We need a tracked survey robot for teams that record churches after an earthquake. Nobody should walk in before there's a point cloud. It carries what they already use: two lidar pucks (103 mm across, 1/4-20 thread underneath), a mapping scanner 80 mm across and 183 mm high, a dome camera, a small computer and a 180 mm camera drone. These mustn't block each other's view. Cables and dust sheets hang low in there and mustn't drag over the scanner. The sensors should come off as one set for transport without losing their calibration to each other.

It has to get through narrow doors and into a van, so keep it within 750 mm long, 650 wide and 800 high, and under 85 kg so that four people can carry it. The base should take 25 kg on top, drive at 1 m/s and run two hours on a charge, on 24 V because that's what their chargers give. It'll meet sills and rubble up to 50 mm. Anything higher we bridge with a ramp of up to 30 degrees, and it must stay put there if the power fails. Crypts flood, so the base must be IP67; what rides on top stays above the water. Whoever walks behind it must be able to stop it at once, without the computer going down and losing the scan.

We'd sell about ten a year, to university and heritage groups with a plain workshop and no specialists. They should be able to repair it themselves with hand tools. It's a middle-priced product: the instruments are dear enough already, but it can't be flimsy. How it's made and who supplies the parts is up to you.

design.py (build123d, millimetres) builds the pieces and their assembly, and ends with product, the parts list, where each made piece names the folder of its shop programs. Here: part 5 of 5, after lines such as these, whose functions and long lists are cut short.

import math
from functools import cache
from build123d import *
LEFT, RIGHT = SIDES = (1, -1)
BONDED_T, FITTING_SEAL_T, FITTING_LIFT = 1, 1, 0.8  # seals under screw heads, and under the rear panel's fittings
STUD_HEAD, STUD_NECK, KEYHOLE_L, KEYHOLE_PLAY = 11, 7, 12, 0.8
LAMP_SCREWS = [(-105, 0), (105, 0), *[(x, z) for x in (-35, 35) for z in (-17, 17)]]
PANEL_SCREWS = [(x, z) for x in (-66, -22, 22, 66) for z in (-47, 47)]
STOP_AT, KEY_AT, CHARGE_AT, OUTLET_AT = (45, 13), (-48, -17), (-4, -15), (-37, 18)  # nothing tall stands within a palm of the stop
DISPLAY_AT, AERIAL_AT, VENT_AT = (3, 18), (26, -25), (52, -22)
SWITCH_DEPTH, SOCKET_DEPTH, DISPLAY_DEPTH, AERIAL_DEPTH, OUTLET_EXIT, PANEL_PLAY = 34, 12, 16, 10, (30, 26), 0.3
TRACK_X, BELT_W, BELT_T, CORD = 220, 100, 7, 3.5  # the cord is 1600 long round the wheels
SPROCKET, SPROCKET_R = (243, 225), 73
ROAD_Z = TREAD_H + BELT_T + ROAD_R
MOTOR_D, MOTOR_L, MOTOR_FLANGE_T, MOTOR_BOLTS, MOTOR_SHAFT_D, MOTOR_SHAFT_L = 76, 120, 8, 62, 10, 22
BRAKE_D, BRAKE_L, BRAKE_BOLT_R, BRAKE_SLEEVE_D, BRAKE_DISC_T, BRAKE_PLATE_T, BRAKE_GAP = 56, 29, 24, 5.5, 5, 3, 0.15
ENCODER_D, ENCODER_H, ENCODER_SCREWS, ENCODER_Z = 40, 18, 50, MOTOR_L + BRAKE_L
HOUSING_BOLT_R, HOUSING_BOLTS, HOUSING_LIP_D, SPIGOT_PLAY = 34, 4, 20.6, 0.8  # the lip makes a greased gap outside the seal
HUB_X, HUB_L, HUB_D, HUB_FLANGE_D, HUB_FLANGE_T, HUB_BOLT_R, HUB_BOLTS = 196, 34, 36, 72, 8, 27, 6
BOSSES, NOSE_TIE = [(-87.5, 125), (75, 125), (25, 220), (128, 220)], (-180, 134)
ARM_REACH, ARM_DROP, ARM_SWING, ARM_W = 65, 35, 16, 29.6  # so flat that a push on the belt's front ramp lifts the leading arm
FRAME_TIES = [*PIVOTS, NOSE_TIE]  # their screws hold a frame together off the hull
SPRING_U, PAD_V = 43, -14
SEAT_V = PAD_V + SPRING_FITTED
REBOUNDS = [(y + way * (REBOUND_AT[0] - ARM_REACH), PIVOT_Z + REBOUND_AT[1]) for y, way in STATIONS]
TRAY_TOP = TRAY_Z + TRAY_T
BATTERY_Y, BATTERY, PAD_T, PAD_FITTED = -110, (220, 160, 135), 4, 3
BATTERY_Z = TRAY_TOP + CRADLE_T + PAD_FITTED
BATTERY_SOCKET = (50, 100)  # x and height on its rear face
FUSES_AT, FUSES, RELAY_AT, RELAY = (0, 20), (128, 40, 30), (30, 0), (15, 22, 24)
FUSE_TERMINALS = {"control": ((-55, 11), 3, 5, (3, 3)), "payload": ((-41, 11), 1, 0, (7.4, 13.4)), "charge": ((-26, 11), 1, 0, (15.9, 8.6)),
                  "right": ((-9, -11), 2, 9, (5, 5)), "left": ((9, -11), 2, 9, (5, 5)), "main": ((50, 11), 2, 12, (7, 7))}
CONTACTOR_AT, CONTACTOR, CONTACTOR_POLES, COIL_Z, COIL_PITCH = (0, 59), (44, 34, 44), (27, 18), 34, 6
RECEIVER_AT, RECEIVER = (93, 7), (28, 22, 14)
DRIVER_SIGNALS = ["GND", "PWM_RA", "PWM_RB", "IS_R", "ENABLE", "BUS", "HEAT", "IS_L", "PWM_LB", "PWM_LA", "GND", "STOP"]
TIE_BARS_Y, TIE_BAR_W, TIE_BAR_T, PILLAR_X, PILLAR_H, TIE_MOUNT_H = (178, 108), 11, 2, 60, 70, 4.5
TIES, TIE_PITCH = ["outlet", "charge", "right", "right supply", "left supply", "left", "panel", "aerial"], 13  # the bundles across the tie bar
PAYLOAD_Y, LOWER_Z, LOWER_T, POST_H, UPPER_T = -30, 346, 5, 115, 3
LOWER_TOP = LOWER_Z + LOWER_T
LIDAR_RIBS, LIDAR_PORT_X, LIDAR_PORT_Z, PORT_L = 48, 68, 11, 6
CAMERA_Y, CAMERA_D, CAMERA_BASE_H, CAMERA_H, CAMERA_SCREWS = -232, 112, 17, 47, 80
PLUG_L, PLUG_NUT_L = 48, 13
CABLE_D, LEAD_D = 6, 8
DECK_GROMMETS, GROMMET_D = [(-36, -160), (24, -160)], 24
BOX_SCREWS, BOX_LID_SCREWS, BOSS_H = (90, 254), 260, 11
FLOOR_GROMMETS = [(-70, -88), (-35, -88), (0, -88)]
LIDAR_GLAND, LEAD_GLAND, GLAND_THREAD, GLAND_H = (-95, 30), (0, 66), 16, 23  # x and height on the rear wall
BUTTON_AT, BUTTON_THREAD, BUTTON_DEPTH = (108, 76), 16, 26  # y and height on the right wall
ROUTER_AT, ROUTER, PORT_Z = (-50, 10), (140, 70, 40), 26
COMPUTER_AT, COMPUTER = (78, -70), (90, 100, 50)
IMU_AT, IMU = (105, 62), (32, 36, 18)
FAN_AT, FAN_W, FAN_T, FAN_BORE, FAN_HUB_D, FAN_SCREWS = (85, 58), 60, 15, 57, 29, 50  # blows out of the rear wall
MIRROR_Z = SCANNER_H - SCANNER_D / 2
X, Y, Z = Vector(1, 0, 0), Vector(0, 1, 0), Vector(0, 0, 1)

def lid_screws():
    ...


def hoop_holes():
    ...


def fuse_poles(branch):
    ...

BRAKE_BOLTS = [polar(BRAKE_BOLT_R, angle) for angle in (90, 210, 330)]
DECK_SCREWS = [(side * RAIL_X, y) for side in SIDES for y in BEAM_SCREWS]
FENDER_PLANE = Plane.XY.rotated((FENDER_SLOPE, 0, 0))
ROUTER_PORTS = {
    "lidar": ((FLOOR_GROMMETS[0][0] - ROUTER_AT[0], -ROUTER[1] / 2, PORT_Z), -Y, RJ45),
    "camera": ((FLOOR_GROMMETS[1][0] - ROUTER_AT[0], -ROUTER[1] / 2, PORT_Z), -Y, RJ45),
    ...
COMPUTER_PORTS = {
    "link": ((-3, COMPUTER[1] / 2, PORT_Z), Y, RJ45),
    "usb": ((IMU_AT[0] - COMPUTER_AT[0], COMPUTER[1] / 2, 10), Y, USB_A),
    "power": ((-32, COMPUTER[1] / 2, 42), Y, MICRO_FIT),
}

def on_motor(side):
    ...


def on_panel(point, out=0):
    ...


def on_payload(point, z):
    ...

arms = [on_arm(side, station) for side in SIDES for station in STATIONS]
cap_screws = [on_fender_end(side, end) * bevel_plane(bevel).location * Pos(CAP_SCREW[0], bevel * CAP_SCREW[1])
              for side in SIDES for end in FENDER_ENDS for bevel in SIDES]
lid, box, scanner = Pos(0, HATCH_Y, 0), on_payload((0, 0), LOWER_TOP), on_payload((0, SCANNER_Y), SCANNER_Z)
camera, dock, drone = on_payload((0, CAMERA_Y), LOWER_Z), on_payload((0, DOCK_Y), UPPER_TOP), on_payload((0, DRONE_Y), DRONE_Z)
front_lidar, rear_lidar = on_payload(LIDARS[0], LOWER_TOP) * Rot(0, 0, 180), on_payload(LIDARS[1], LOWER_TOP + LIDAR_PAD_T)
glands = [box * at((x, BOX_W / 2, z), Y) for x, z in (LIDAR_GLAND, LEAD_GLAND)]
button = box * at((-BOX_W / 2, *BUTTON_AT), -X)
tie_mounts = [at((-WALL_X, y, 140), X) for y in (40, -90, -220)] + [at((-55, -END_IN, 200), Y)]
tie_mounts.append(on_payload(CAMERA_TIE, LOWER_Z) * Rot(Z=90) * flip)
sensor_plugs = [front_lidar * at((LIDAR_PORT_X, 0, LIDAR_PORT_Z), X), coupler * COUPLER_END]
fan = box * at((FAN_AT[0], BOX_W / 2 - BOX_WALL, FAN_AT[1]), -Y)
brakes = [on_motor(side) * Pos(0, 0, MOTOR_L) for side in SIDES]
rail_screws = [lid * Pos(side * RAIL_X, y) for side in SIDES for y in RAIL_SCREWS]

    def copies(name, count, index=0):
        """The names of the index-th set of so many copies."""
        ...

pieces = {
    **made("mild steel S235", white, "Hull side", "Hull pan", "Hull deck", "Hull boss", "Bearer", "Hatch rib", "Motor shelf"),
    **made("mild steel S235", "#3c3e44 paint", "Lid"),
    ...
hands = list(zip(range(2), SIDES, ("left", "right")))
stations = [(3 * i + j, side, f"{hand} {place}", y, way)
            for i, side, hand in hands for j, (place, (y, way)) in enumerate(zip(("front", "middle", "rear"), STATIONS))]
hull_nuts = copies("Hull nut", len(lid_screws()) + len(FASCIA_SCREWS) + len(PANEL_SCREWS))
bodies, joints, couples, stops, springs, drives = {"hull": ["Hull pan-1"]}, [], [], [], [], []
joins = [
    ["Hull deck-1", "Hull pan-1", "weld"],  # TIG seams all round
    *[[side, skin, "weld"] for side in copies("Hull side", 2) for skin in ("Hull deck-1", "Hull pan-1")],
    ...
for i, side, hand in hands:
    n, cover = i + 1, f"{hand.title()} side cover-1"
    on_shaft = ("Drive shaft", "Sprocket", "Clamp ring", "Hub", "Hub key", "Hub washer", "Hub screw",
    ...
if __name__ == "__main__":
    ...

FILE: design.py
    for k, side, name, y, way in stations:
        n, track = k + 1, k // 3 + 1
        bodies[f"{name} arm"] = [f"Swing arm-{n}", f"Arm buffer-{n}"] + [
            copy for part in ("Bush", "Arm circlip", "Wheel bearing outer") for copy in copies(part, 2, k)]
        bodies[f"{name} wheel"] = [f"Wheel axle-{n}"] + [
            copy for part in ("Road wheel", "Wheel washer", "Wheel screw", "Wheel bearing inner") for copy in copies(part, 2, k)]
        joints += [
            {"name": f"{name} arm", "type": "hinge", "on": "hull", "moves": f"{name} arm", "at": arms[k].position,
             "axis": way * X, "range": [0, ARM_SWING]},
            {"name": f"{name} wheel", "type": "hinge", "on": f"{name} arm", "moves": f"{name} wheel", "at": [side * TRACK_X, y, ROAD_Z], "axis": X},
        ]
        couples.append({"follows": f"{name} wheel", "drive": f"{name.split()[0]} sprocket",
                        "between": [f"Road wheel-{2 * n}", f"Sprocket-{track}"], "belt": f"Track-{track}"})
        stops += [{"joint": f"{name} arm", "at": 0, "between": [f"Swing arm-{n}", f"Rebound bush-{n}"]},
                  {"joint": f"{name} arm", "at": ARM_SWING, "between": [f"Arm buffer-{n}", f"Seat buffer-{n}"]}]
        springs.append({"copy": f"Spring-{n}", "from": ["hull", (arms[k] * Pos(SPRING_U, SEAT_V)).position],
                        "to": [f"{name} arm", (arms[k] * Pos(SPRING_U, PAD_V)).position]})
        joins += [
            *[[ring, f"Swing arm-{n}", "press"] for ring in copies("Wheel bearing outer", 2, k) + copies("Bush", 2, k)],
            *[[ring, f"Wheel axle-{n}", "press"] for ring in copies("Wheel bearing inner", 2, k)],
        ]

    for name, on, fixed, place, axis, torque, speed in (
        ("front lidar rotor", "hull", "Front lidar base-1", front_lidar, Z, 0.02, 7200),
        ("rear lidar rotor", "hull", "Rear lidar base-1", rear_lidar, Z, 0.02, 7200),
        ("scanner head", "hull", "Scanner body-1", scanner, Z, 0.05, 720),
        ("scanner mirror", "scanner head", "Scanner head-1", scanner * Pos(0, 0, MIRROR_Z), X, 0.005, 36000),
    ):
        bodies[name] = [f"{name.capitalize()}-1"]
        joints.append({"name": name, "type": "hinge", "on": on, "moves": name, "at": place.position, "axis": axis})
        drives.append({"joint": name, "by": [fixed, *bodies[name]], "rated": torque, "peak": 2 * torque, "speed": speed})

    def put(names, way=None, travel=30):
        step = {"put": [names] if isinstance(names, str) else names}
        return {**step, "from": way, "travel": travel} if way else step

    def group(name, *steps):
        return {"group": name, "steps": steps}

    def bearing(kind, number):
        return [f"{kind} bearing outer-{number}", f"{kind} bearing inner-{number}"]

    def from_both_sides(name, index, out, travel=30):
        """The outboard and the inboard copy of a pair."""
        return [put(copy, way, travel) for copy, way in zip(copies(name, 2, index), (out, -out))]

    def bolted(kind, count, index, out):
        """Screws through a track frame, with a washer at each end and a nut."""
        washers = copies(f"{kind} washer", 2 * count, index)
        return [put(washers[::2], out), put(copies(f"{kind} screw", count, index), out, 60),
                put(washers[1::2], -out), put(copies(f"{kind} nut", count, index), -out)]

    def rebound_steps(index, out):
        """Each bush slides onto its screw through the inner plate."""
        steps = bolted("Rebound", len(REBOUNDS), index, out)
        return [*steps[:2], put(copies("Rebound bush", len(REBOUNDS), index), -out, 55), *steps[2:]]

    def drive_steps(i, side, hand):
        n, out = i + 1, side * X
        return [
            group(f"{hand} gearmotor",
                  put([f"{hand.title()} reducer case-1", f"Reducer wheel-{n}", f"Reducer worm-{n}"]),
                  put([f"Motor stator-{n}", f"Motor rotor-{n}"], -Y),
                  put(copies("Motor screw", 4, i), -Y, 130), put([f"Brake {part}-{n}" for part in ("body", "plate", "disc")], -Y, 50),
                  put(copies("Brake screw", len(BRAKE_BOLTS), i), -Y, 50), put([f"Encoder-{n}", f"Encoder magnet-{n}"], -Y),
                  put(copies("Encoder screw", 2, i), -Y)),
            {"put": [f"@{hand} gearmotor"], "path": [-70 * Y, -45 * out, 160 * Z]}, put(copies("Reducer screw", 2, i), out),
            group(f"{hand} shaft",
                  put(f"Drive shaft-{n}"), put(bearing("Drive", 2 * n - 1), -out, 80),
                  put(bearing("Drive", 2 * n), out, 65), put(f"Reducer key-{n}", Y)),
            group(f"{hand} cartridge",
                  put(f"Bearing housing-{n}"), put(f"Shaft seal-{n}", -out, 60), put(f"@{hand} shaft", -out, 100), put(f"Bore circlip-{n}", -out, 70),
                  put(f"O-ring-{n}", -out, 70), put(f"Shaft circlip-{n}", out, 40), put(f"Hub key-{n}", Y)),
            put(f"@{hand} cartridge", out, 70),
            *[put(list(seal), out, 40) for seal in zip(copies("Housing seal ring", HOUSING_BOLTS, i), copies("Housing seal lip", HOUSING_BOLTS, i))],
            put(copies("Housing screw", HOUSING_BOLTS, i), out, 40),
        ]

    def arm_group(k, out):
        n = k + 1
        return [
            group(f"seat {n}", put(f"Spring seat-{n}"), put(f"Seat buffer-{n}", -Z)),
            group(f"arm {n}",
                  put(f"Swing arm-{n}"), *from_both_sides("Bush", k, Plane(arms[k]).z_dir), *from_both_sides("Arm circlip", k, out),
                  put(bearing("Wheel", 2 * n), -out), put(f"Wheel axle-{n}", out, 60),
                  put(bearing("Wheel", 2 * n - 1), out, 40), *from_both_sides("Road wheel", k, out),
                  *from_both_sides("Wheel washer", k, out), *from_both_sides("Wheel screw", k, out),
                  put(f"Arm buffer-{n}", Z, 90), put(f"Spring-{n}", Z, 90), put(f"@seat {n}", Z, 50)),
        ]

    def track_steps(i, side, hand):
        n, out = i + 1, side * X
        return [
            *[step for k in range(3 * i, 3 * n) for step in arm_group(k, out)],
            group(f"{hand} idler",
                  put(f"Idler-{n}"), put(bearing("Idler", 2 * n), -out), put(f"Idler axle-{n}", out, 65), put(bearing("Idler", 2 * n - 1), out, 45),
                  *from_both_sides("Idler spacer", i, out, 40)),
            group(f"{hand} jack", put(f"Abutment-{n}"), put(f"Jack screw-{n}", Y, 85), put(f"Thrust nut-{n}", -Y, 80), put(f"Crossbar-{n}", -Y, 40),
                  put(f"Idler spring-{n}", -Y), put(f"Yoke-{n}", -Y)),
            group(f"{hand} outer plate",
                  put(f"{hand.title()} outer plate-1"), put(copies("Cover standoff", 2, i), out), put(copies("Standoff screw", 2, i), -out)),
            # All springs go in slack: the jack then squeezes the idler's, and each arm is pushed up to take its rebound bush.
            group(f"{hand} frame",
                  put(f"Inner plate-{n}"), put(copies("Sleeve", len(BOSSES + FRAME_TIES), i), out),
                  *[put(f"@arm {k + 1}", out, 80) for k in range(3 * i, 3 * n)],
                  put(f"@{hand} idler", out, 70), put(f"@{hand} jack", out, 50), put(copies("Belt guide", 2, i), out),
                  put(f"@{hand} outer plate", out, 40), *bolted("Tie", len(FRAME_TIES), i, out),
                  put(copies("Guide screw", 4, i), out, 60), put(copies("Guide nut", 4, i), -out),
                  *from_both_sides("Slide plate", i, out), put(copies("Slide screw", 2, 2 * i), out), put(copies("Slide screw", 2, 2 * i + 1), -out),
                  *from_both_sides("Idler washer", i, out), *from_both_sides("Idler nut", i, out),
                  put([f"Jack lock screw-{n}", f"Jack lock tip-{n}"], out),
                  *rebound_steps(i, out)),
            group(f"{hand} sprocket", put(f"Hub-{n}"), put(f"Sprocket-{n}", out, 40), put(f"Clamp ring-{n}", out),
                  put(copies("Sprocket screw", HUB_BOLTS, i), out)),
            # On the bench the belt is laid loosely round the frame and the sprocket into its bight, so no lug has to cross a rim under tension.
            group(f"{hand} track", put(f"@{hand} frame"), put(f"@{hand} sprocket", out, 50), {"put": [f"Track-{n}"], "in_place": "wound"}),
            put(f"@{hand} track", out, 70), put(copies("Frame washer", len(BOSSES), i), out), put(copies("Frame screw", len(BOSSES), i), out, 70),
            put(f"Hub washer-{n}", out), put(f"Hub screw-{n}", out),
        ]

    def cover_steps(i, side, hand):
        n, out = i + 1, side * X
        normals = [Plane(place).z_dir for place in cap_screws[4 * i:4 * n]]
        return [
            group(f"{hand} cover",
                  put(f"{hand.title()} side cover-1"), put(copies("Ear nut", 2, i), out), put(copies("Ear screw", 2, i), -out),
                  *[put(nut, -way, 10) for nut, way in zip(copies("Cap nut", 4, i), normals)],
                  put([f"Fender cap-{n}", f"Scraper cap-{n}"], FENDER_PLANE.z_dir),
                  *[put(screw, way) for screw, way in zip(copies("Cap screw", 4, i), normals)]),
            {"put": [f"@{hand} cover"], "path": [-KEYHOLE_L * Y, 7.2 * out, -600 * Y]},  # slides in under the payload, and into the keyholes
            put(copies("Cover screw", 2, i), out),
            {"put": [f"Edging-{n}"], "in_place": "wound"},  # pushed on bit by bit along the edge
        ]

    def lidar(end):
        return [f"{end} lidar {part}-1" for part in ("base", "window", "cap", "rotor")]

    order = [
        group("hull deck", put("Hull deck-1"), put(copies("Hatch rib", 2), -Z, 150)),
        put("Hull pan-1"), put(copies("Bearer", 2), Z, 110), put("Hull side-1", X), put("Hull side-2", -X),
        *[{"put": [f"Motor shelf-{i + 1}"], "path": [-20 * side * X, 160 * Z]} for i, side, _ in hands], put("@hull deck", Z, 170),
        put(copies("Hull boss", len(BOSSES)), X), put(copies("Hull boss", len(BOSSES), 1), -X),
        # The hull is now welded, its bosses are faced and tapped, and it is coated; only then are its nuts set.
        put(hull_nuts[:len(lid_screws())], Z), put(hull_nuts[len(lid_screws()):-len(PANEL_SCREWS)], -Y), put(hull_nuts[-len(PANEL_SCREWS):], Y),
        group("lamp", put("Lamp housing-1"), put("Lamp lens-1", -Y), put("Lamp board-1", Y),
              put(copies("Lamp board screw", 2), Y), put("Lamp gasket-1", Y)),
        put("@lamp", -Y), {"put": copies("Lamp screw", len(LAMP_SCREWS)), "path": [100 * Y, 110 * Z]},
        put("Fascia-1", -Y), put(copies("Fascia screw", 4), -Y),
        group("tray",
              put("Tray-1"), put(copies("Board standoff", 8), Z), put(["Thermal pad-1", "Fuse block-1", "Contactor-1", "Receiver-1"], Z),
              put(copies("Unit screw", 6), Z, 60), put(["Controller board-1", "Driver board-1"], Z), put(copies("Board screw", 8), Z)),
        put("@tray", Z, 220), put(copies("Tray screw", 4), Z),
        {"put": copies("Tie mount", 2), "path": [40 * X, 170 * Z]}, {"put": ["Tie mount-3"], "path": [40 * X, 25 * Y, 170 * Z]},
        {"put": ["Tie mount-4"], "path": [90 * Y, 110 * Z]},
        *[step for hand in hands for step in drive_steps(*hand)],
        group("panel",
              put("Rear panel-1"), put([*copies("Switch seal", 2), *copies("Socket seal", 2), "Aerial seal-1", "Vent seal-1"], Y),
              put(["Key switch-1", "Charge socket-1", "Outlet socket-1", "Battery display-1", "Aerial-1", "Vent-1"], Y, 40),
              put(["Stop switch-1", "Stop head-1"], Y, 40),
              put([*copies("Switch nut", 2), *copies("Socket nut", 2), "Aerial nut-1", "Vent nut-1"], -Y, 40),
              put("Socket cap-1", Y), put("Panel gasket-1", -Y, 40), put(copies("Panel spacer", len(PANEL_SCREWS)), -Y, 40)),
        put("@panel", Y, 50), put(copies("Panel screw", len(PANEL_SCREWS)), Y),
        put(copies("Tie bar pillar", 4), Z, 200), put(copies("Tie bar", 2), Z, 130), put(copies("Tie bar screw", 4), Z, 130),
        *[step for hand in hands for step in track_steps(*hand)],
        put("Battery cradle-1", Z, 200), put("Battery pad-1", Z, 200), put("Battery-1", Z, 200),
        put("Battery strap-1", Z, 200), put(copies("Strap screw", 4), Z),
        group("lid", put("Lid-1"), put(copies("Rail nut", len(rail_screws)), -Z), put(copies("Rail", 2), Z),
              put(copies("Rail screw", len(rail_screws)), Z), *[put(copies("Slot nut", 4)[k::2], way * Y, 130) for k, way in enumerate(SIDES)]),
        put("Lid gasket-1", Z, 70), put(copies("Lid spacer", len(lid_screws())), Z),
        put("@lid", Z, 70), put(copies("Lid screw", len(lid_screws())), Z),
        group("lower deck",
              put("Lower deck-1"), put([*copies("Box nut", 4), "Tie mount-5"], -Z),
              put([*copies("Short dowel", 2), *copies("Dowel", 2), *copies("Deck grommet", 2)], Z), put([*copies("Post", 4), "Lidar pad-1"], Z),
              put(copies("Post foot screw", 8), -Z), put(lidar("Front"), Z, 15), put(lidar("Rear"), Z, 15),
              put(["Front lidar screw-1", "Rear lidar screw-1"], -Z),
              put([f"Camera {part}-1" for part in ("base", "cover", "window", "bubble", "lens")], -Z),
              put(copies("Camera screw", 2), Z), put(["Sensor plug-1", "Plug nut-1"], -X),
              put(copies("Beam", 2), -Z), put(copies("Deck screw", len(DECK_SCREWS)), Z), put(copies("Corner bracket", 4) + copies("Beam pin", 2), -Z),
              *[put(copies("Bracket screw", 4)[k::2], way * Y) for k, way in enumerate(SIDES)]),
        put("@lower deck", Z, 90), put(copies("Payload screw", 4), Z, 70),
        group("box",
              put("Box-1"), put(copies("Box insert", 4), Z), put(copies("Floor grommet", 3), Z), put(["Lidar gland-1", "Lead gland-1"], Y),
              put("Payload switch-1", -X), put(copies("Wall nut", 2), -Y, 10), put("Wall nut-3", X),
              put(["Router-1", "Computer-1", "Inertial unit-1", "Power board-1"], Z, 100), put(copies("Boss screw", 10), Z),
              put(["Fan frame-1", "Fan rotor-1"], Z, 80), put(copies("Fan screw", 4), Y), put(copies("Fan nut", 4), -Y)),
        put("@box", Z, 130), put(copies("Box screw", 4), Z), put("Outlet plug-1", Y), put("Box lid-1", Z), put(copies("Box lid screw", 4), Z),
        group("upper deck",
              put("Upper deck-1"), put("Mount nut-1", -Z), put(["Scanner mount-1", "Dock-1"], Z), put("Mount screw-1", Z, 50),
              put(copies("Dock screw", 4), -Z),
              put([f"Scanner {part}-1" for part in ("body", "bezel", "light ring", "dome", "head", "mirror")], Z),
              put(copies("Scanner screw", 3), -Z, 50), put("Scanner coupler-1", -Z, 50),
              put(copies("Hoop leg", 2), Z), put(copies("Hoop screw", len(hoop_holes())), -Z, 50),
              put("Hoop crown-1", Z), put(copies("Crown screw", len(hoop_holes())), Z)),
        put("@upper deck", Z), put(copies("Post head screw", 12), Z), put(["Sensor plug-2", "Plug nut-2"], Plane(sensor_plugs[1]).z_dir, 12),
        put(["Drone frame-1", "Drone body-1", "Drone camera mount-1", *copies("Drone propeller", 4)], Z),
        put(["Drone strap-1", "Buckle strap-1", "Buckle socket-1", "Buckle plug-1"], Z, 140),
        *from_both_sides("Strap keeper", 0, X), put(copies("Keeper screw", 2), X), put(copies("Keeper screw", 2, 1), -X),
        *[step for hand in hands for step in cover_steps(*hand)],
    ]

    def header(board, reference):
        return {"board": f"{board} board-1", "ref": reference}

    def terminal(copy, by, place, out, **more):
        return {"on": copy, "by": by, "at": place, "out": out, "row": Y if abs(out.X) > 0.5 else X, **more}

    def fuse(branch, by="ferrule", pole=None):
        middle, _, pitch, _ = FUSE_TERMINALS[branch]
        x, y = middle if pole is None else fuse_poles(branch)[pole]
        return terminal("Fuse block-1", by, [FUSES_AT[0] + x, FUSES_AT[1] + y, TRAY_TOP + FUSES[2]], Z, **({"pitch": pitch} if pitch else {}))

    def contactor(side, way):
        x, y = side * CONTACTOR_POLES[0] / 2, way * CONTACTOR_POLES[1] / 2
        return terminal("Contactor-1", "ferrule", [CONTACTOR_AT[0] + x, CONTACTOR_AT[1] + y, TRAY_TOP + CONTACTOR[2]], Z)

    def behind_panel(copy, by, place, depth, lift=0):
        return terminal(copy, by, on_panel(place, FITTING_LIFT - depth).position + lift * Z, -Y, pitch=7)

    def port(copy, middle, socket_place, by):
        place, way, _ = socket_place
        return terminal(copy, by, (box * Pos(*middle, BOSS_H) * Pos(*place)).position, way)

    def router(name, by="RJ45"):
        return port("Router-1", ROUTER_AT, ROUTER_PORTS[name], by)

    def computer(name, by):
        return port("Computer-1", COMPUTER_AT, COMPUTER_PORTS[name], by)

    def on_bar(name, bundle, bar=0):
        x = TIE_PITCH * (TIES.index(name) - (len(TIES) - 1) / 2)
        return {"tie": f"Tie bar-{bar + 1}", "at": [x, TIE_BARS_Y[bar], TRAY_TOP + PILLAR_H + TIE_BAR_T + bundle / 2], "along": Y}

    def later(end):
        """The rear panel is wired on the bench; its tails are tied and plugged once it is on the hull."""
        return {**end, "after": in_hull}

    def on_mount(n, bundle):
        place = tie_mounts[n - 1]
        return {"tie": f"Tie mount-{n}", "at": (place * Pos(0, 0, TIE_MOUNT_H + bundle / 2)).position, "along": Plane(place).x_dir}

    def in_gland(index, copy):
        return {"by": copy, "at": (glands[index] * Pos(0, 0, GLAND_H / 2)).position, "along": Y}

    def pair(net, size, amps):
        return [[net, "a.1", "b.1", f"{size} red", amps], ["GND", "a.2", "b.2", f"{size} black", amps]]

    def cable(kind, d, cores=(), **more):
        listed = [[net, str(pin), str(pin), colour, amps] for pin, (net, colour, amps) in enumerate(cores, 1)]
        return [{"kind": kind, "d": d, "from": "a", "to": "b", **({"cores": listed} if cores else {}), **more}]

    def lead(name, after, a, b, way, **content):
        """A harness of one run, from end a to end b."""
        return {"name": name, "after": after, "ends": {"a": a, "b": b}, "runs": [["a", *way, "b"]], **content}

    def under_deck(down, up):
        """Down through a grommet of the deck, and up through one of the box."""
        (x0, y0), (x1, y1) = DECK_GROMMETS[down], FLOOR_GROMMETS[up]
        return [on_payload(point, z).position for point, z in (((x0, y0), LOWER_Z),
                                                               (((x0 + x1) / 2, (y0 + y1) / 2), LOWER_Z - 36), ((x1, y1), LOWER_TOP))]

    on_bench, in_hull, with_battery, in_box = "Vent nut-1", "Tie bar screw-1", "Strap screw-1", "Box screw-1"
    battery = terminal("Battery-1", "XT90", [BATTERY_SOCKET[0], BATTERY_Y + BATTERY[1] / 2, BATTERY_Z + BATTERY_SOCKET[1]], Y)
    can = [("CAN_H", "yellow", 0.05), ("CAN_L", "green", 0.05)]

    # Rails; the wires' amps are those without end, and each track's wires, plugs, pole and fuse also bear its peak of 28 A
    #   +24V_BATTERY  pack of 24 V 30 Ah, 60 A, with its own protection: 31 A on AWG8 to the 60 A main fuse (Battery)
    #   CHARGE        15 A fuse: 10 A in from the capped charge socket, on AWG14 (Charge)
    #   +24V_LEFT, +24V_RIGHT  a 30 A fuse and a contactor pole each: 13 A on AWG12 to a bridge (Left link, Left supply, and the right ones);
    #                 the driver board precharges and clamps them, and makes its own 12 V and 3.3 V
    #   +24V_CONTROL  3 A fuse and key switch: 1.2 A to the controller (Control supply, Panel), which makes 5 V 1 A and 3.3 V
    #   +24V_PAYLOAD  7.5 A fuse, a relay that the key pulls in, outlet and payload switch: 3.6 A to the power board (Outlet, Payload lead)
    #   +24V_ROUTER   2.5 A converter on the power board: 2.3 A to the router, and on over Ethernet to lidars, scanner and camera
    #   +12V          2 A converter on the power board: 1.7 A to the computer, whose USB feeds the inertial unit, and 0.13 A to the fan
    # Loads and inputs
    #   track motors, 13 A each: driver J3 and J4 (Left motor, Right motor); their encoders: controller J4 and J5 (Left encoder, Right encoder)
    #   brakes, 0.38 A each: controller J10 and J11 (Left brake, Right brake)
    #   stop button: in the plus of contactor, brakes and precharge, and read by the controller, J2 and J6 (Panel, Coil)
    #   tilt sensor: a chip on the controller board
    #   lamp: controller J7 (Lamp); radio: controller J8 (Radio, Aerial); CAN: controller J2, outlet, power board, computer
    #   lidars, scanner and camera have their own drives and encoders: one router port each (the harness of that name); fan: power board J5 (Fan)
    harnesses = [
        lead("Battery", with_battery, battery, fuse("main"), [95], wires=pair("+24V_BATTERY", "AWG8 silicone", 31)),
        lead("Charge", on_bench, behind_panel("Charge socket-1", "solder", CHARGE_AT, SOCKET_DEPTH), later(fuse("charge", "XT60")),
             [100, "tie 1", 75, "tie 2", 95], holds={"tie 1": later(on_bar("charge", 7.5)), "tie 2": later(on_bar("charge", 7.5, 1))},
             wires=pair("CHARGE", "AWG14 silicone", 10)),
        *[lead(f"{hand.title()} link", in_hull, fuse(hand, pole=1 - i), contactor(side, -1), [72],
               wires=[[f"FUSED_{hand.upper()}", "a.1", "b.1", "AWG12 silicone red", 13]]) for i, side, hand in hands],
        *[{"name": f"{hand.title()} supply", "after": in_hull,
           "ends": {"plus": contactor(side, 1), "minus": fuse(hand, pole=i), "board": {**header("Driver", f"J{i + 1}"), "keyed": "by its tie"}},
           "holds": {"tie 1": on_bar(f"{hand} supply", 9.4, 1), "tie 2": on_bar(f"{hand} supply", 9.4)},
           "runs": [["plus", 55, "tie 1"], ["minus", 125, "tie 1"], ["tie 1", 73, "tie 2", 65, "board"]],
           "wires": [[f"+24V_{hand.upper()}", "plus.1", "board.2", "AWG12 silicone red", 13],
                     ["GND", "minus.1", "board.1", "AWG12 silicone black", 13]]}
          for i, side, hand in hands],
        *[lead(f"{hand.title()} motor", in_hull,
               terminal(f"Motor stator-{i + 1}", "lead", (on_motor(side) * Pos(side * (0.5 - MOTOR_D / 2), 0, MOTOR_L - 20)).position, -side * X),
               {**header("Driver", f"J{i + 3}"), "keyed": "by its tie"}, [115, "tie", 66], holds={"tie": on_bar(hand, 9.4)},
               wires=[[f"MOTOR_{hand[0].upper()}{leg}", f"a.{pin}", f"b.{pin}", f"AWG12 silicone {colour}", 13]
                      for pin, leg, colour in ((1, "A", "red"), (2, "B", "blue"))])
          for i, side, hand in hands],
        *[lead(f"{hand.title()} brake", in_hull,
               terminal(f"Brake body-{i + 1}", "lead", (brakes[i] * Pos(0, -BRAKE_D / 2, BRAKE_L / 2)).position, -Z),
               {**header("Controller", f"J{i + 10}"), "keyed": "by its length"}, [105],
               wires=[["STOP", "a.1", "b.1", "AWG22 orange", 0.38], ["BRAKE", "a.2", "b.2", "AWG22 violet", 0.38]])
          for i, side, hand in hands],
        *[lead(f"{hand.title()} encoder", in_hull,
               terminal(f"Encoder-{i + 1}", "lead", (on_motor(side) * Pos(-side * ENCODER_D / 2, 0, ENCODER_Z + 10)).position, -side * X),
               {**header("Controller", f"J{i + 4}"), "keyed": "by its length"}, [125],
               cables=cable("4x0.14 screened cable", 4, [("+5V", "red", 0.03), ("GND", "black", 0.03),
                                                         (f"{hand.upper()}_A", "white", 0.01), (f"{hand.upper()}_B", "green", 0.01)]))
          for i, side, hand in hands],
        lead("Control supply", in_hull, fuse("control"), header("Controller", "J1"), [78],
             wires=[*pair("+24V_CONTROL", "AWG20", 1.2), ["+24V", "a.3", "b.3", "AWG20 brown", 0.05]]),
        lead("Bridge signals", in_hull, header("Controller", "J3"), header("Driver", "J5"), [40],
             wires=[[net, f"a.{pin}", f"b.{pin}", "AWG24 black" if net == "GND" else "AWG24 grey", 0.01]
                    for pin, net in enumerate(DRIVER_SIGNALS, 1)]),
        lead("Coil", in_hull, {**header("Controller", "J6"), "keyed": "by its length"},
             terminal("Contactor-1", "ferrule", [CONTACTOR_AT[0] + CONTACTOR[0] / 2, CONTACTOR_AT[1], TRAY_TOP + COIL_Z], X, pitch=COIL_PITCH), [45],
             wires=[["STOP", "a.1", "b.1", "AWG22 orange", 0.13], ["COIL", "a.2", "b.2", "AWG22 blue", 0.13]]),
        {"name": "Panel", "after": on_bench,
         "ends": {"board": later(header("Controller", "J2")), "key": behind_panel("Key switch-1", "ferrule", KEY_AT, SWITCH_DEPTH),
                  "stop": behind_panel("Stop switch-1", "ferrule", STOP_AT, SWITCH_DEPTH),
                  "display": behind_panel("Battery display-1", "lead", DISPLAY_AT, DISPLAY_DEPTH + FITTING_LIFT),
                  "can": behind_panel("Outlet socket-1", "solder", OUTLET_AT, SOCKET_DEPTH, -4)},
         "holds": {"tie": later(on_bar("panel", 5.4)), "fork": {"at": [15, 205, 200], "along": Y}},
         "runs": [["board", 85, "tie", 50, "fork"], ["fork", 85, "key"], ["fork", 55, "stop"],
                  ["fork", 70, "display"], {"via": ["fork", 90, "can"], "cover": "twisted"}],
         "wires": [["+24V_CONTROL", "board.1", "key.1", "AWG22 red", 1.2], ["+24V", "board.2", "key.2", "AWG22 brown", 1.2],
                   ["+24V", "board.3", "stop.1", "AWG22 brown", 0.9], ["STOP", "board.4", "stop.2", "AWG22 orange", 0.9],
                   ["+24V", "board.5", "display.1", "AWG22 brown", 0.01], ["GND", "board.6", "display.2", "AWG22 black", 0.01],
                   ["CAN_H", "board.7", "can.3", "AWG24 yellow", 0.05], ["CAN_L", "board.8", "can.4", "AWG24 green", 0.05]]},
        lead("Outlet", on_bench, later(fuse("payload", "Mega-Fit 2")), behind_panel("Outlet socket-1", "solder", OUTLET_AT, SOCKET_DEPTH, 4),
             [95, "tie 1", 75, "tie 2", 115], holds={"tie 1": later(on_bar("outlet", 6, 1)), "tie 2": later(on_bar("outlet", 6))},
             wires=pair("+24V_PAYLOAD", "AWG16 silicone", 3.6)),
        lead("Radio", in_hull, terminal("Receiver-1", "lead", [RECEIVER_AT[0], RECEIVER_AT[1] + RECEIVER[1] / 2, TRAY_TOP + RECEIVER[2] / 2], Y),
             header("Controller", "J8"), [135],
             wires=[*pair("+5V", "AWG26", 0.05), ["RADIO", "a.3", "b.3", "AWG26 white", 0.01]]),
        lead("Aerial", on_bench, behind_panel("Aerial-1", "lead", AERIAL_AT, AERIAL_DEPTH),
             later(terminal("Receiver-1", "U.FL", [RECEIVER_AT[0] - 8, RECEIVER_AT[1], TRAY_TOP + RECEIVER[2]], Z, exit=Y)),
             [100, "tie 1", 75, "tie 2", 135],
             holds={"tie 1": later(on_bar("aerial", 2)), "tie 2": later(on_bar("aerial", 2, 1))}, cables=cable("coax", 1.4)),
        lead("Lamp", in_hull, header("Controller", "J7"), header("Lamp", "J1"),
             [142, [-100, 90, 125], "tie 1", 132, "tie 2", 132, "tie 3", 142, "tie 4", 70],
             holds={f"tie {n}": on_mount(n, 2.4) for n in (1, 2, 3, 4)},
             wires=[["+24V", "a.1", "b.1", "AWG24 brown", 0.12], ["LAMP", "a.2", "b.2", "AWG24 white", 0.12]]),

        lead("Payload lead", "Outlet plug-1", terminal("Outlet socket-1", "M17 4",
                                                       (on_panel(OUTLET_AT, FITTING_LIFT) * Pos(0, *OUTLET_EXIT)).position, Z, drawn="Outlet plug-1"),
             {**header("Power", "J1"), "fitted_in_place": True}, [320, [-30, 270, 390], "gland", 74], holds={"gland": in_gland(1, "Lead gland-1")},
             cables=cable("4x1 twisted-pair cable", LEAD_D, [("+24V_PAYLOAD", "red", 3.6), ("GND", "black", 3.6), *can])),
        lead("Payload switch", in_box, header("Power", "J2"),
             terminal("Payload switch-1", "solder", (button * Pos(0, 0, -BUTTON_DEPTH)).position, X, pitch=7), [80],
             wires=[["+24V_PAYLOAD", "a.1", "b.1", "AWG16 red", 3.6], ["+24V_ON", "a.2", "b.2", "AWG16 brown", 3.6]]),
        lead("Router supply", in_box, header("Power", "J3"), router("power", "Micro-Fit 2x2"), [48], wires=pair("+24V_ROUTER", "AWG22", 2.3)),
        lead("Computer supply", in_box, header("Power", "J4"), computer("power", "Micro-Fit 2x2"), [130],
             cables=cable("4x0.34 twisted-pair cable", 5, [("+12V", "red", 1.7), ("GND", "black", 1.7), *can])),
        lead("Fan", in_box, header("Power", "J5"), terminal("Fan frame-1", "lead", (fan * Pos(-FAN_W / 2, 0, FAN_T / 2)).position, -X), [65],
             wires=pair("+12V", "AWG26", 0.13)),
        lead("Computer link", in_box, router("link"), computer("link", "RJ45"), [51], cables=cable("black Cat6", 4)),
        lead("Inertial unit", in_box, port("Inertial unit-1", IMU_AT, ((0, -IMU[1] / 2, 10), -Y, None), "lead"), computer("usb", "USB-A"), [41],
             cables=cable("USB cable", 3, amps=0.1)),
        lead("Front lidar", in_box, terminal("Front lidar base-1", "M12 8", (sensor_plugs[0] * Pos(0, 0, PLUG_L)).position,
                                             -X, drawn="Sensor plug-1"),
             router("lidar"), [336, [0, -222, 374], *under_deck(0, 0)], cables=cable("black Cat6", CABLE_D, amps=0.4)),
        lead("Rear lidar", in_box, terminal("Rear lidar base-1", "lead", (rear_lidar * Pos(LIDAR_PORT_X, 0, LIDAR_PORT_Z)).position, X),
             {**router("rear lidar"), "fitted_in_place": True}, [84, "gland", 86],
             holds={"gland": in_gland(0, "Lidar gland-1")}, cables=cable("black Cat6", CABLE_D, amps=0.35)),
        lead("Scanner", in_box, terminal("Scanner body-1", "M12 8", (sensor_plugs[1] * Pos(0, 0, PLUG_L)).position,
                                         Plane(sensor_plugs[1]).z_dir, drawn="Sensor plug-2", after="Sensor plug-2"),
             router("scanner"), [215, *under_deck(1, 2)], cables=cable("black Cat6", CABLE_D, amps=1)),
        lead("Camera", in_box, terminal("Camera base-1", "lead", (camera * Pos(0, CAMERA_D / 2, -CAMERA_BASE_H / 2)).position, Y), router("camera"),
             [40, "tie", 149, [-18, -128, 324], on_payload(FLOOR_GROMMETS[1], LOWER_TOP).position],
             holds={"tie": on_mount(5, 5)}, cables=cable("black Cat6", 5, amps=0.2)),
    ]

    def survey(left, right, turns, seconds):
        spin = 360 * turns
        return {"move": {"roll": math.radians(left + right) / 2 * SPROCKET_R, "left sprocket": left,
                         "right sprocket": right, "front lidar rotor": 2 * spin, "rear lidar rotor": 2 * spin,
                         "scanner head": spin, "scanner mirror": 3 * spin}, "seconds": seconds}

    product = {
        "name": "MOLIRIS tracked survey robot",
        "yearly": 10,
        "pieces": pieces, "bodies": bodies, "joins": joins, "joints": joints, "couples": couples, "stops": stops, "springs": springs,
        "drives": drives, "order": order, "harnesses": harnesses,
        "bends": [[f"Track-{n}", f"Idler-{n}"] for n in (1, 2)],  # the idler pushes the belt out as it is tightened
        "rolls": {"along": -Y, "wheels": []},
        "tools": [{"on": "Lower deck-1", "at": [0, PAYLOAD_Y, LOWER_TOP],
                   "payload_kg": 25}],  # the base's rating, of which decks and sensors take 14
        "carries": [{"on": copies("Rail", 2), "newtons": 250}],
        "show": [{"light": True, "seconds": 0.5}, survey(540, 540, 2, 2.5), survey(540, 540, 3, 1), survey(0, 0, 5, 2.5)],
        "spec": {"grams": 69000, "size": [584, 660, 750], "volts": 24, "watts": 500, "ip": 67, "run_hours": 2},
    }
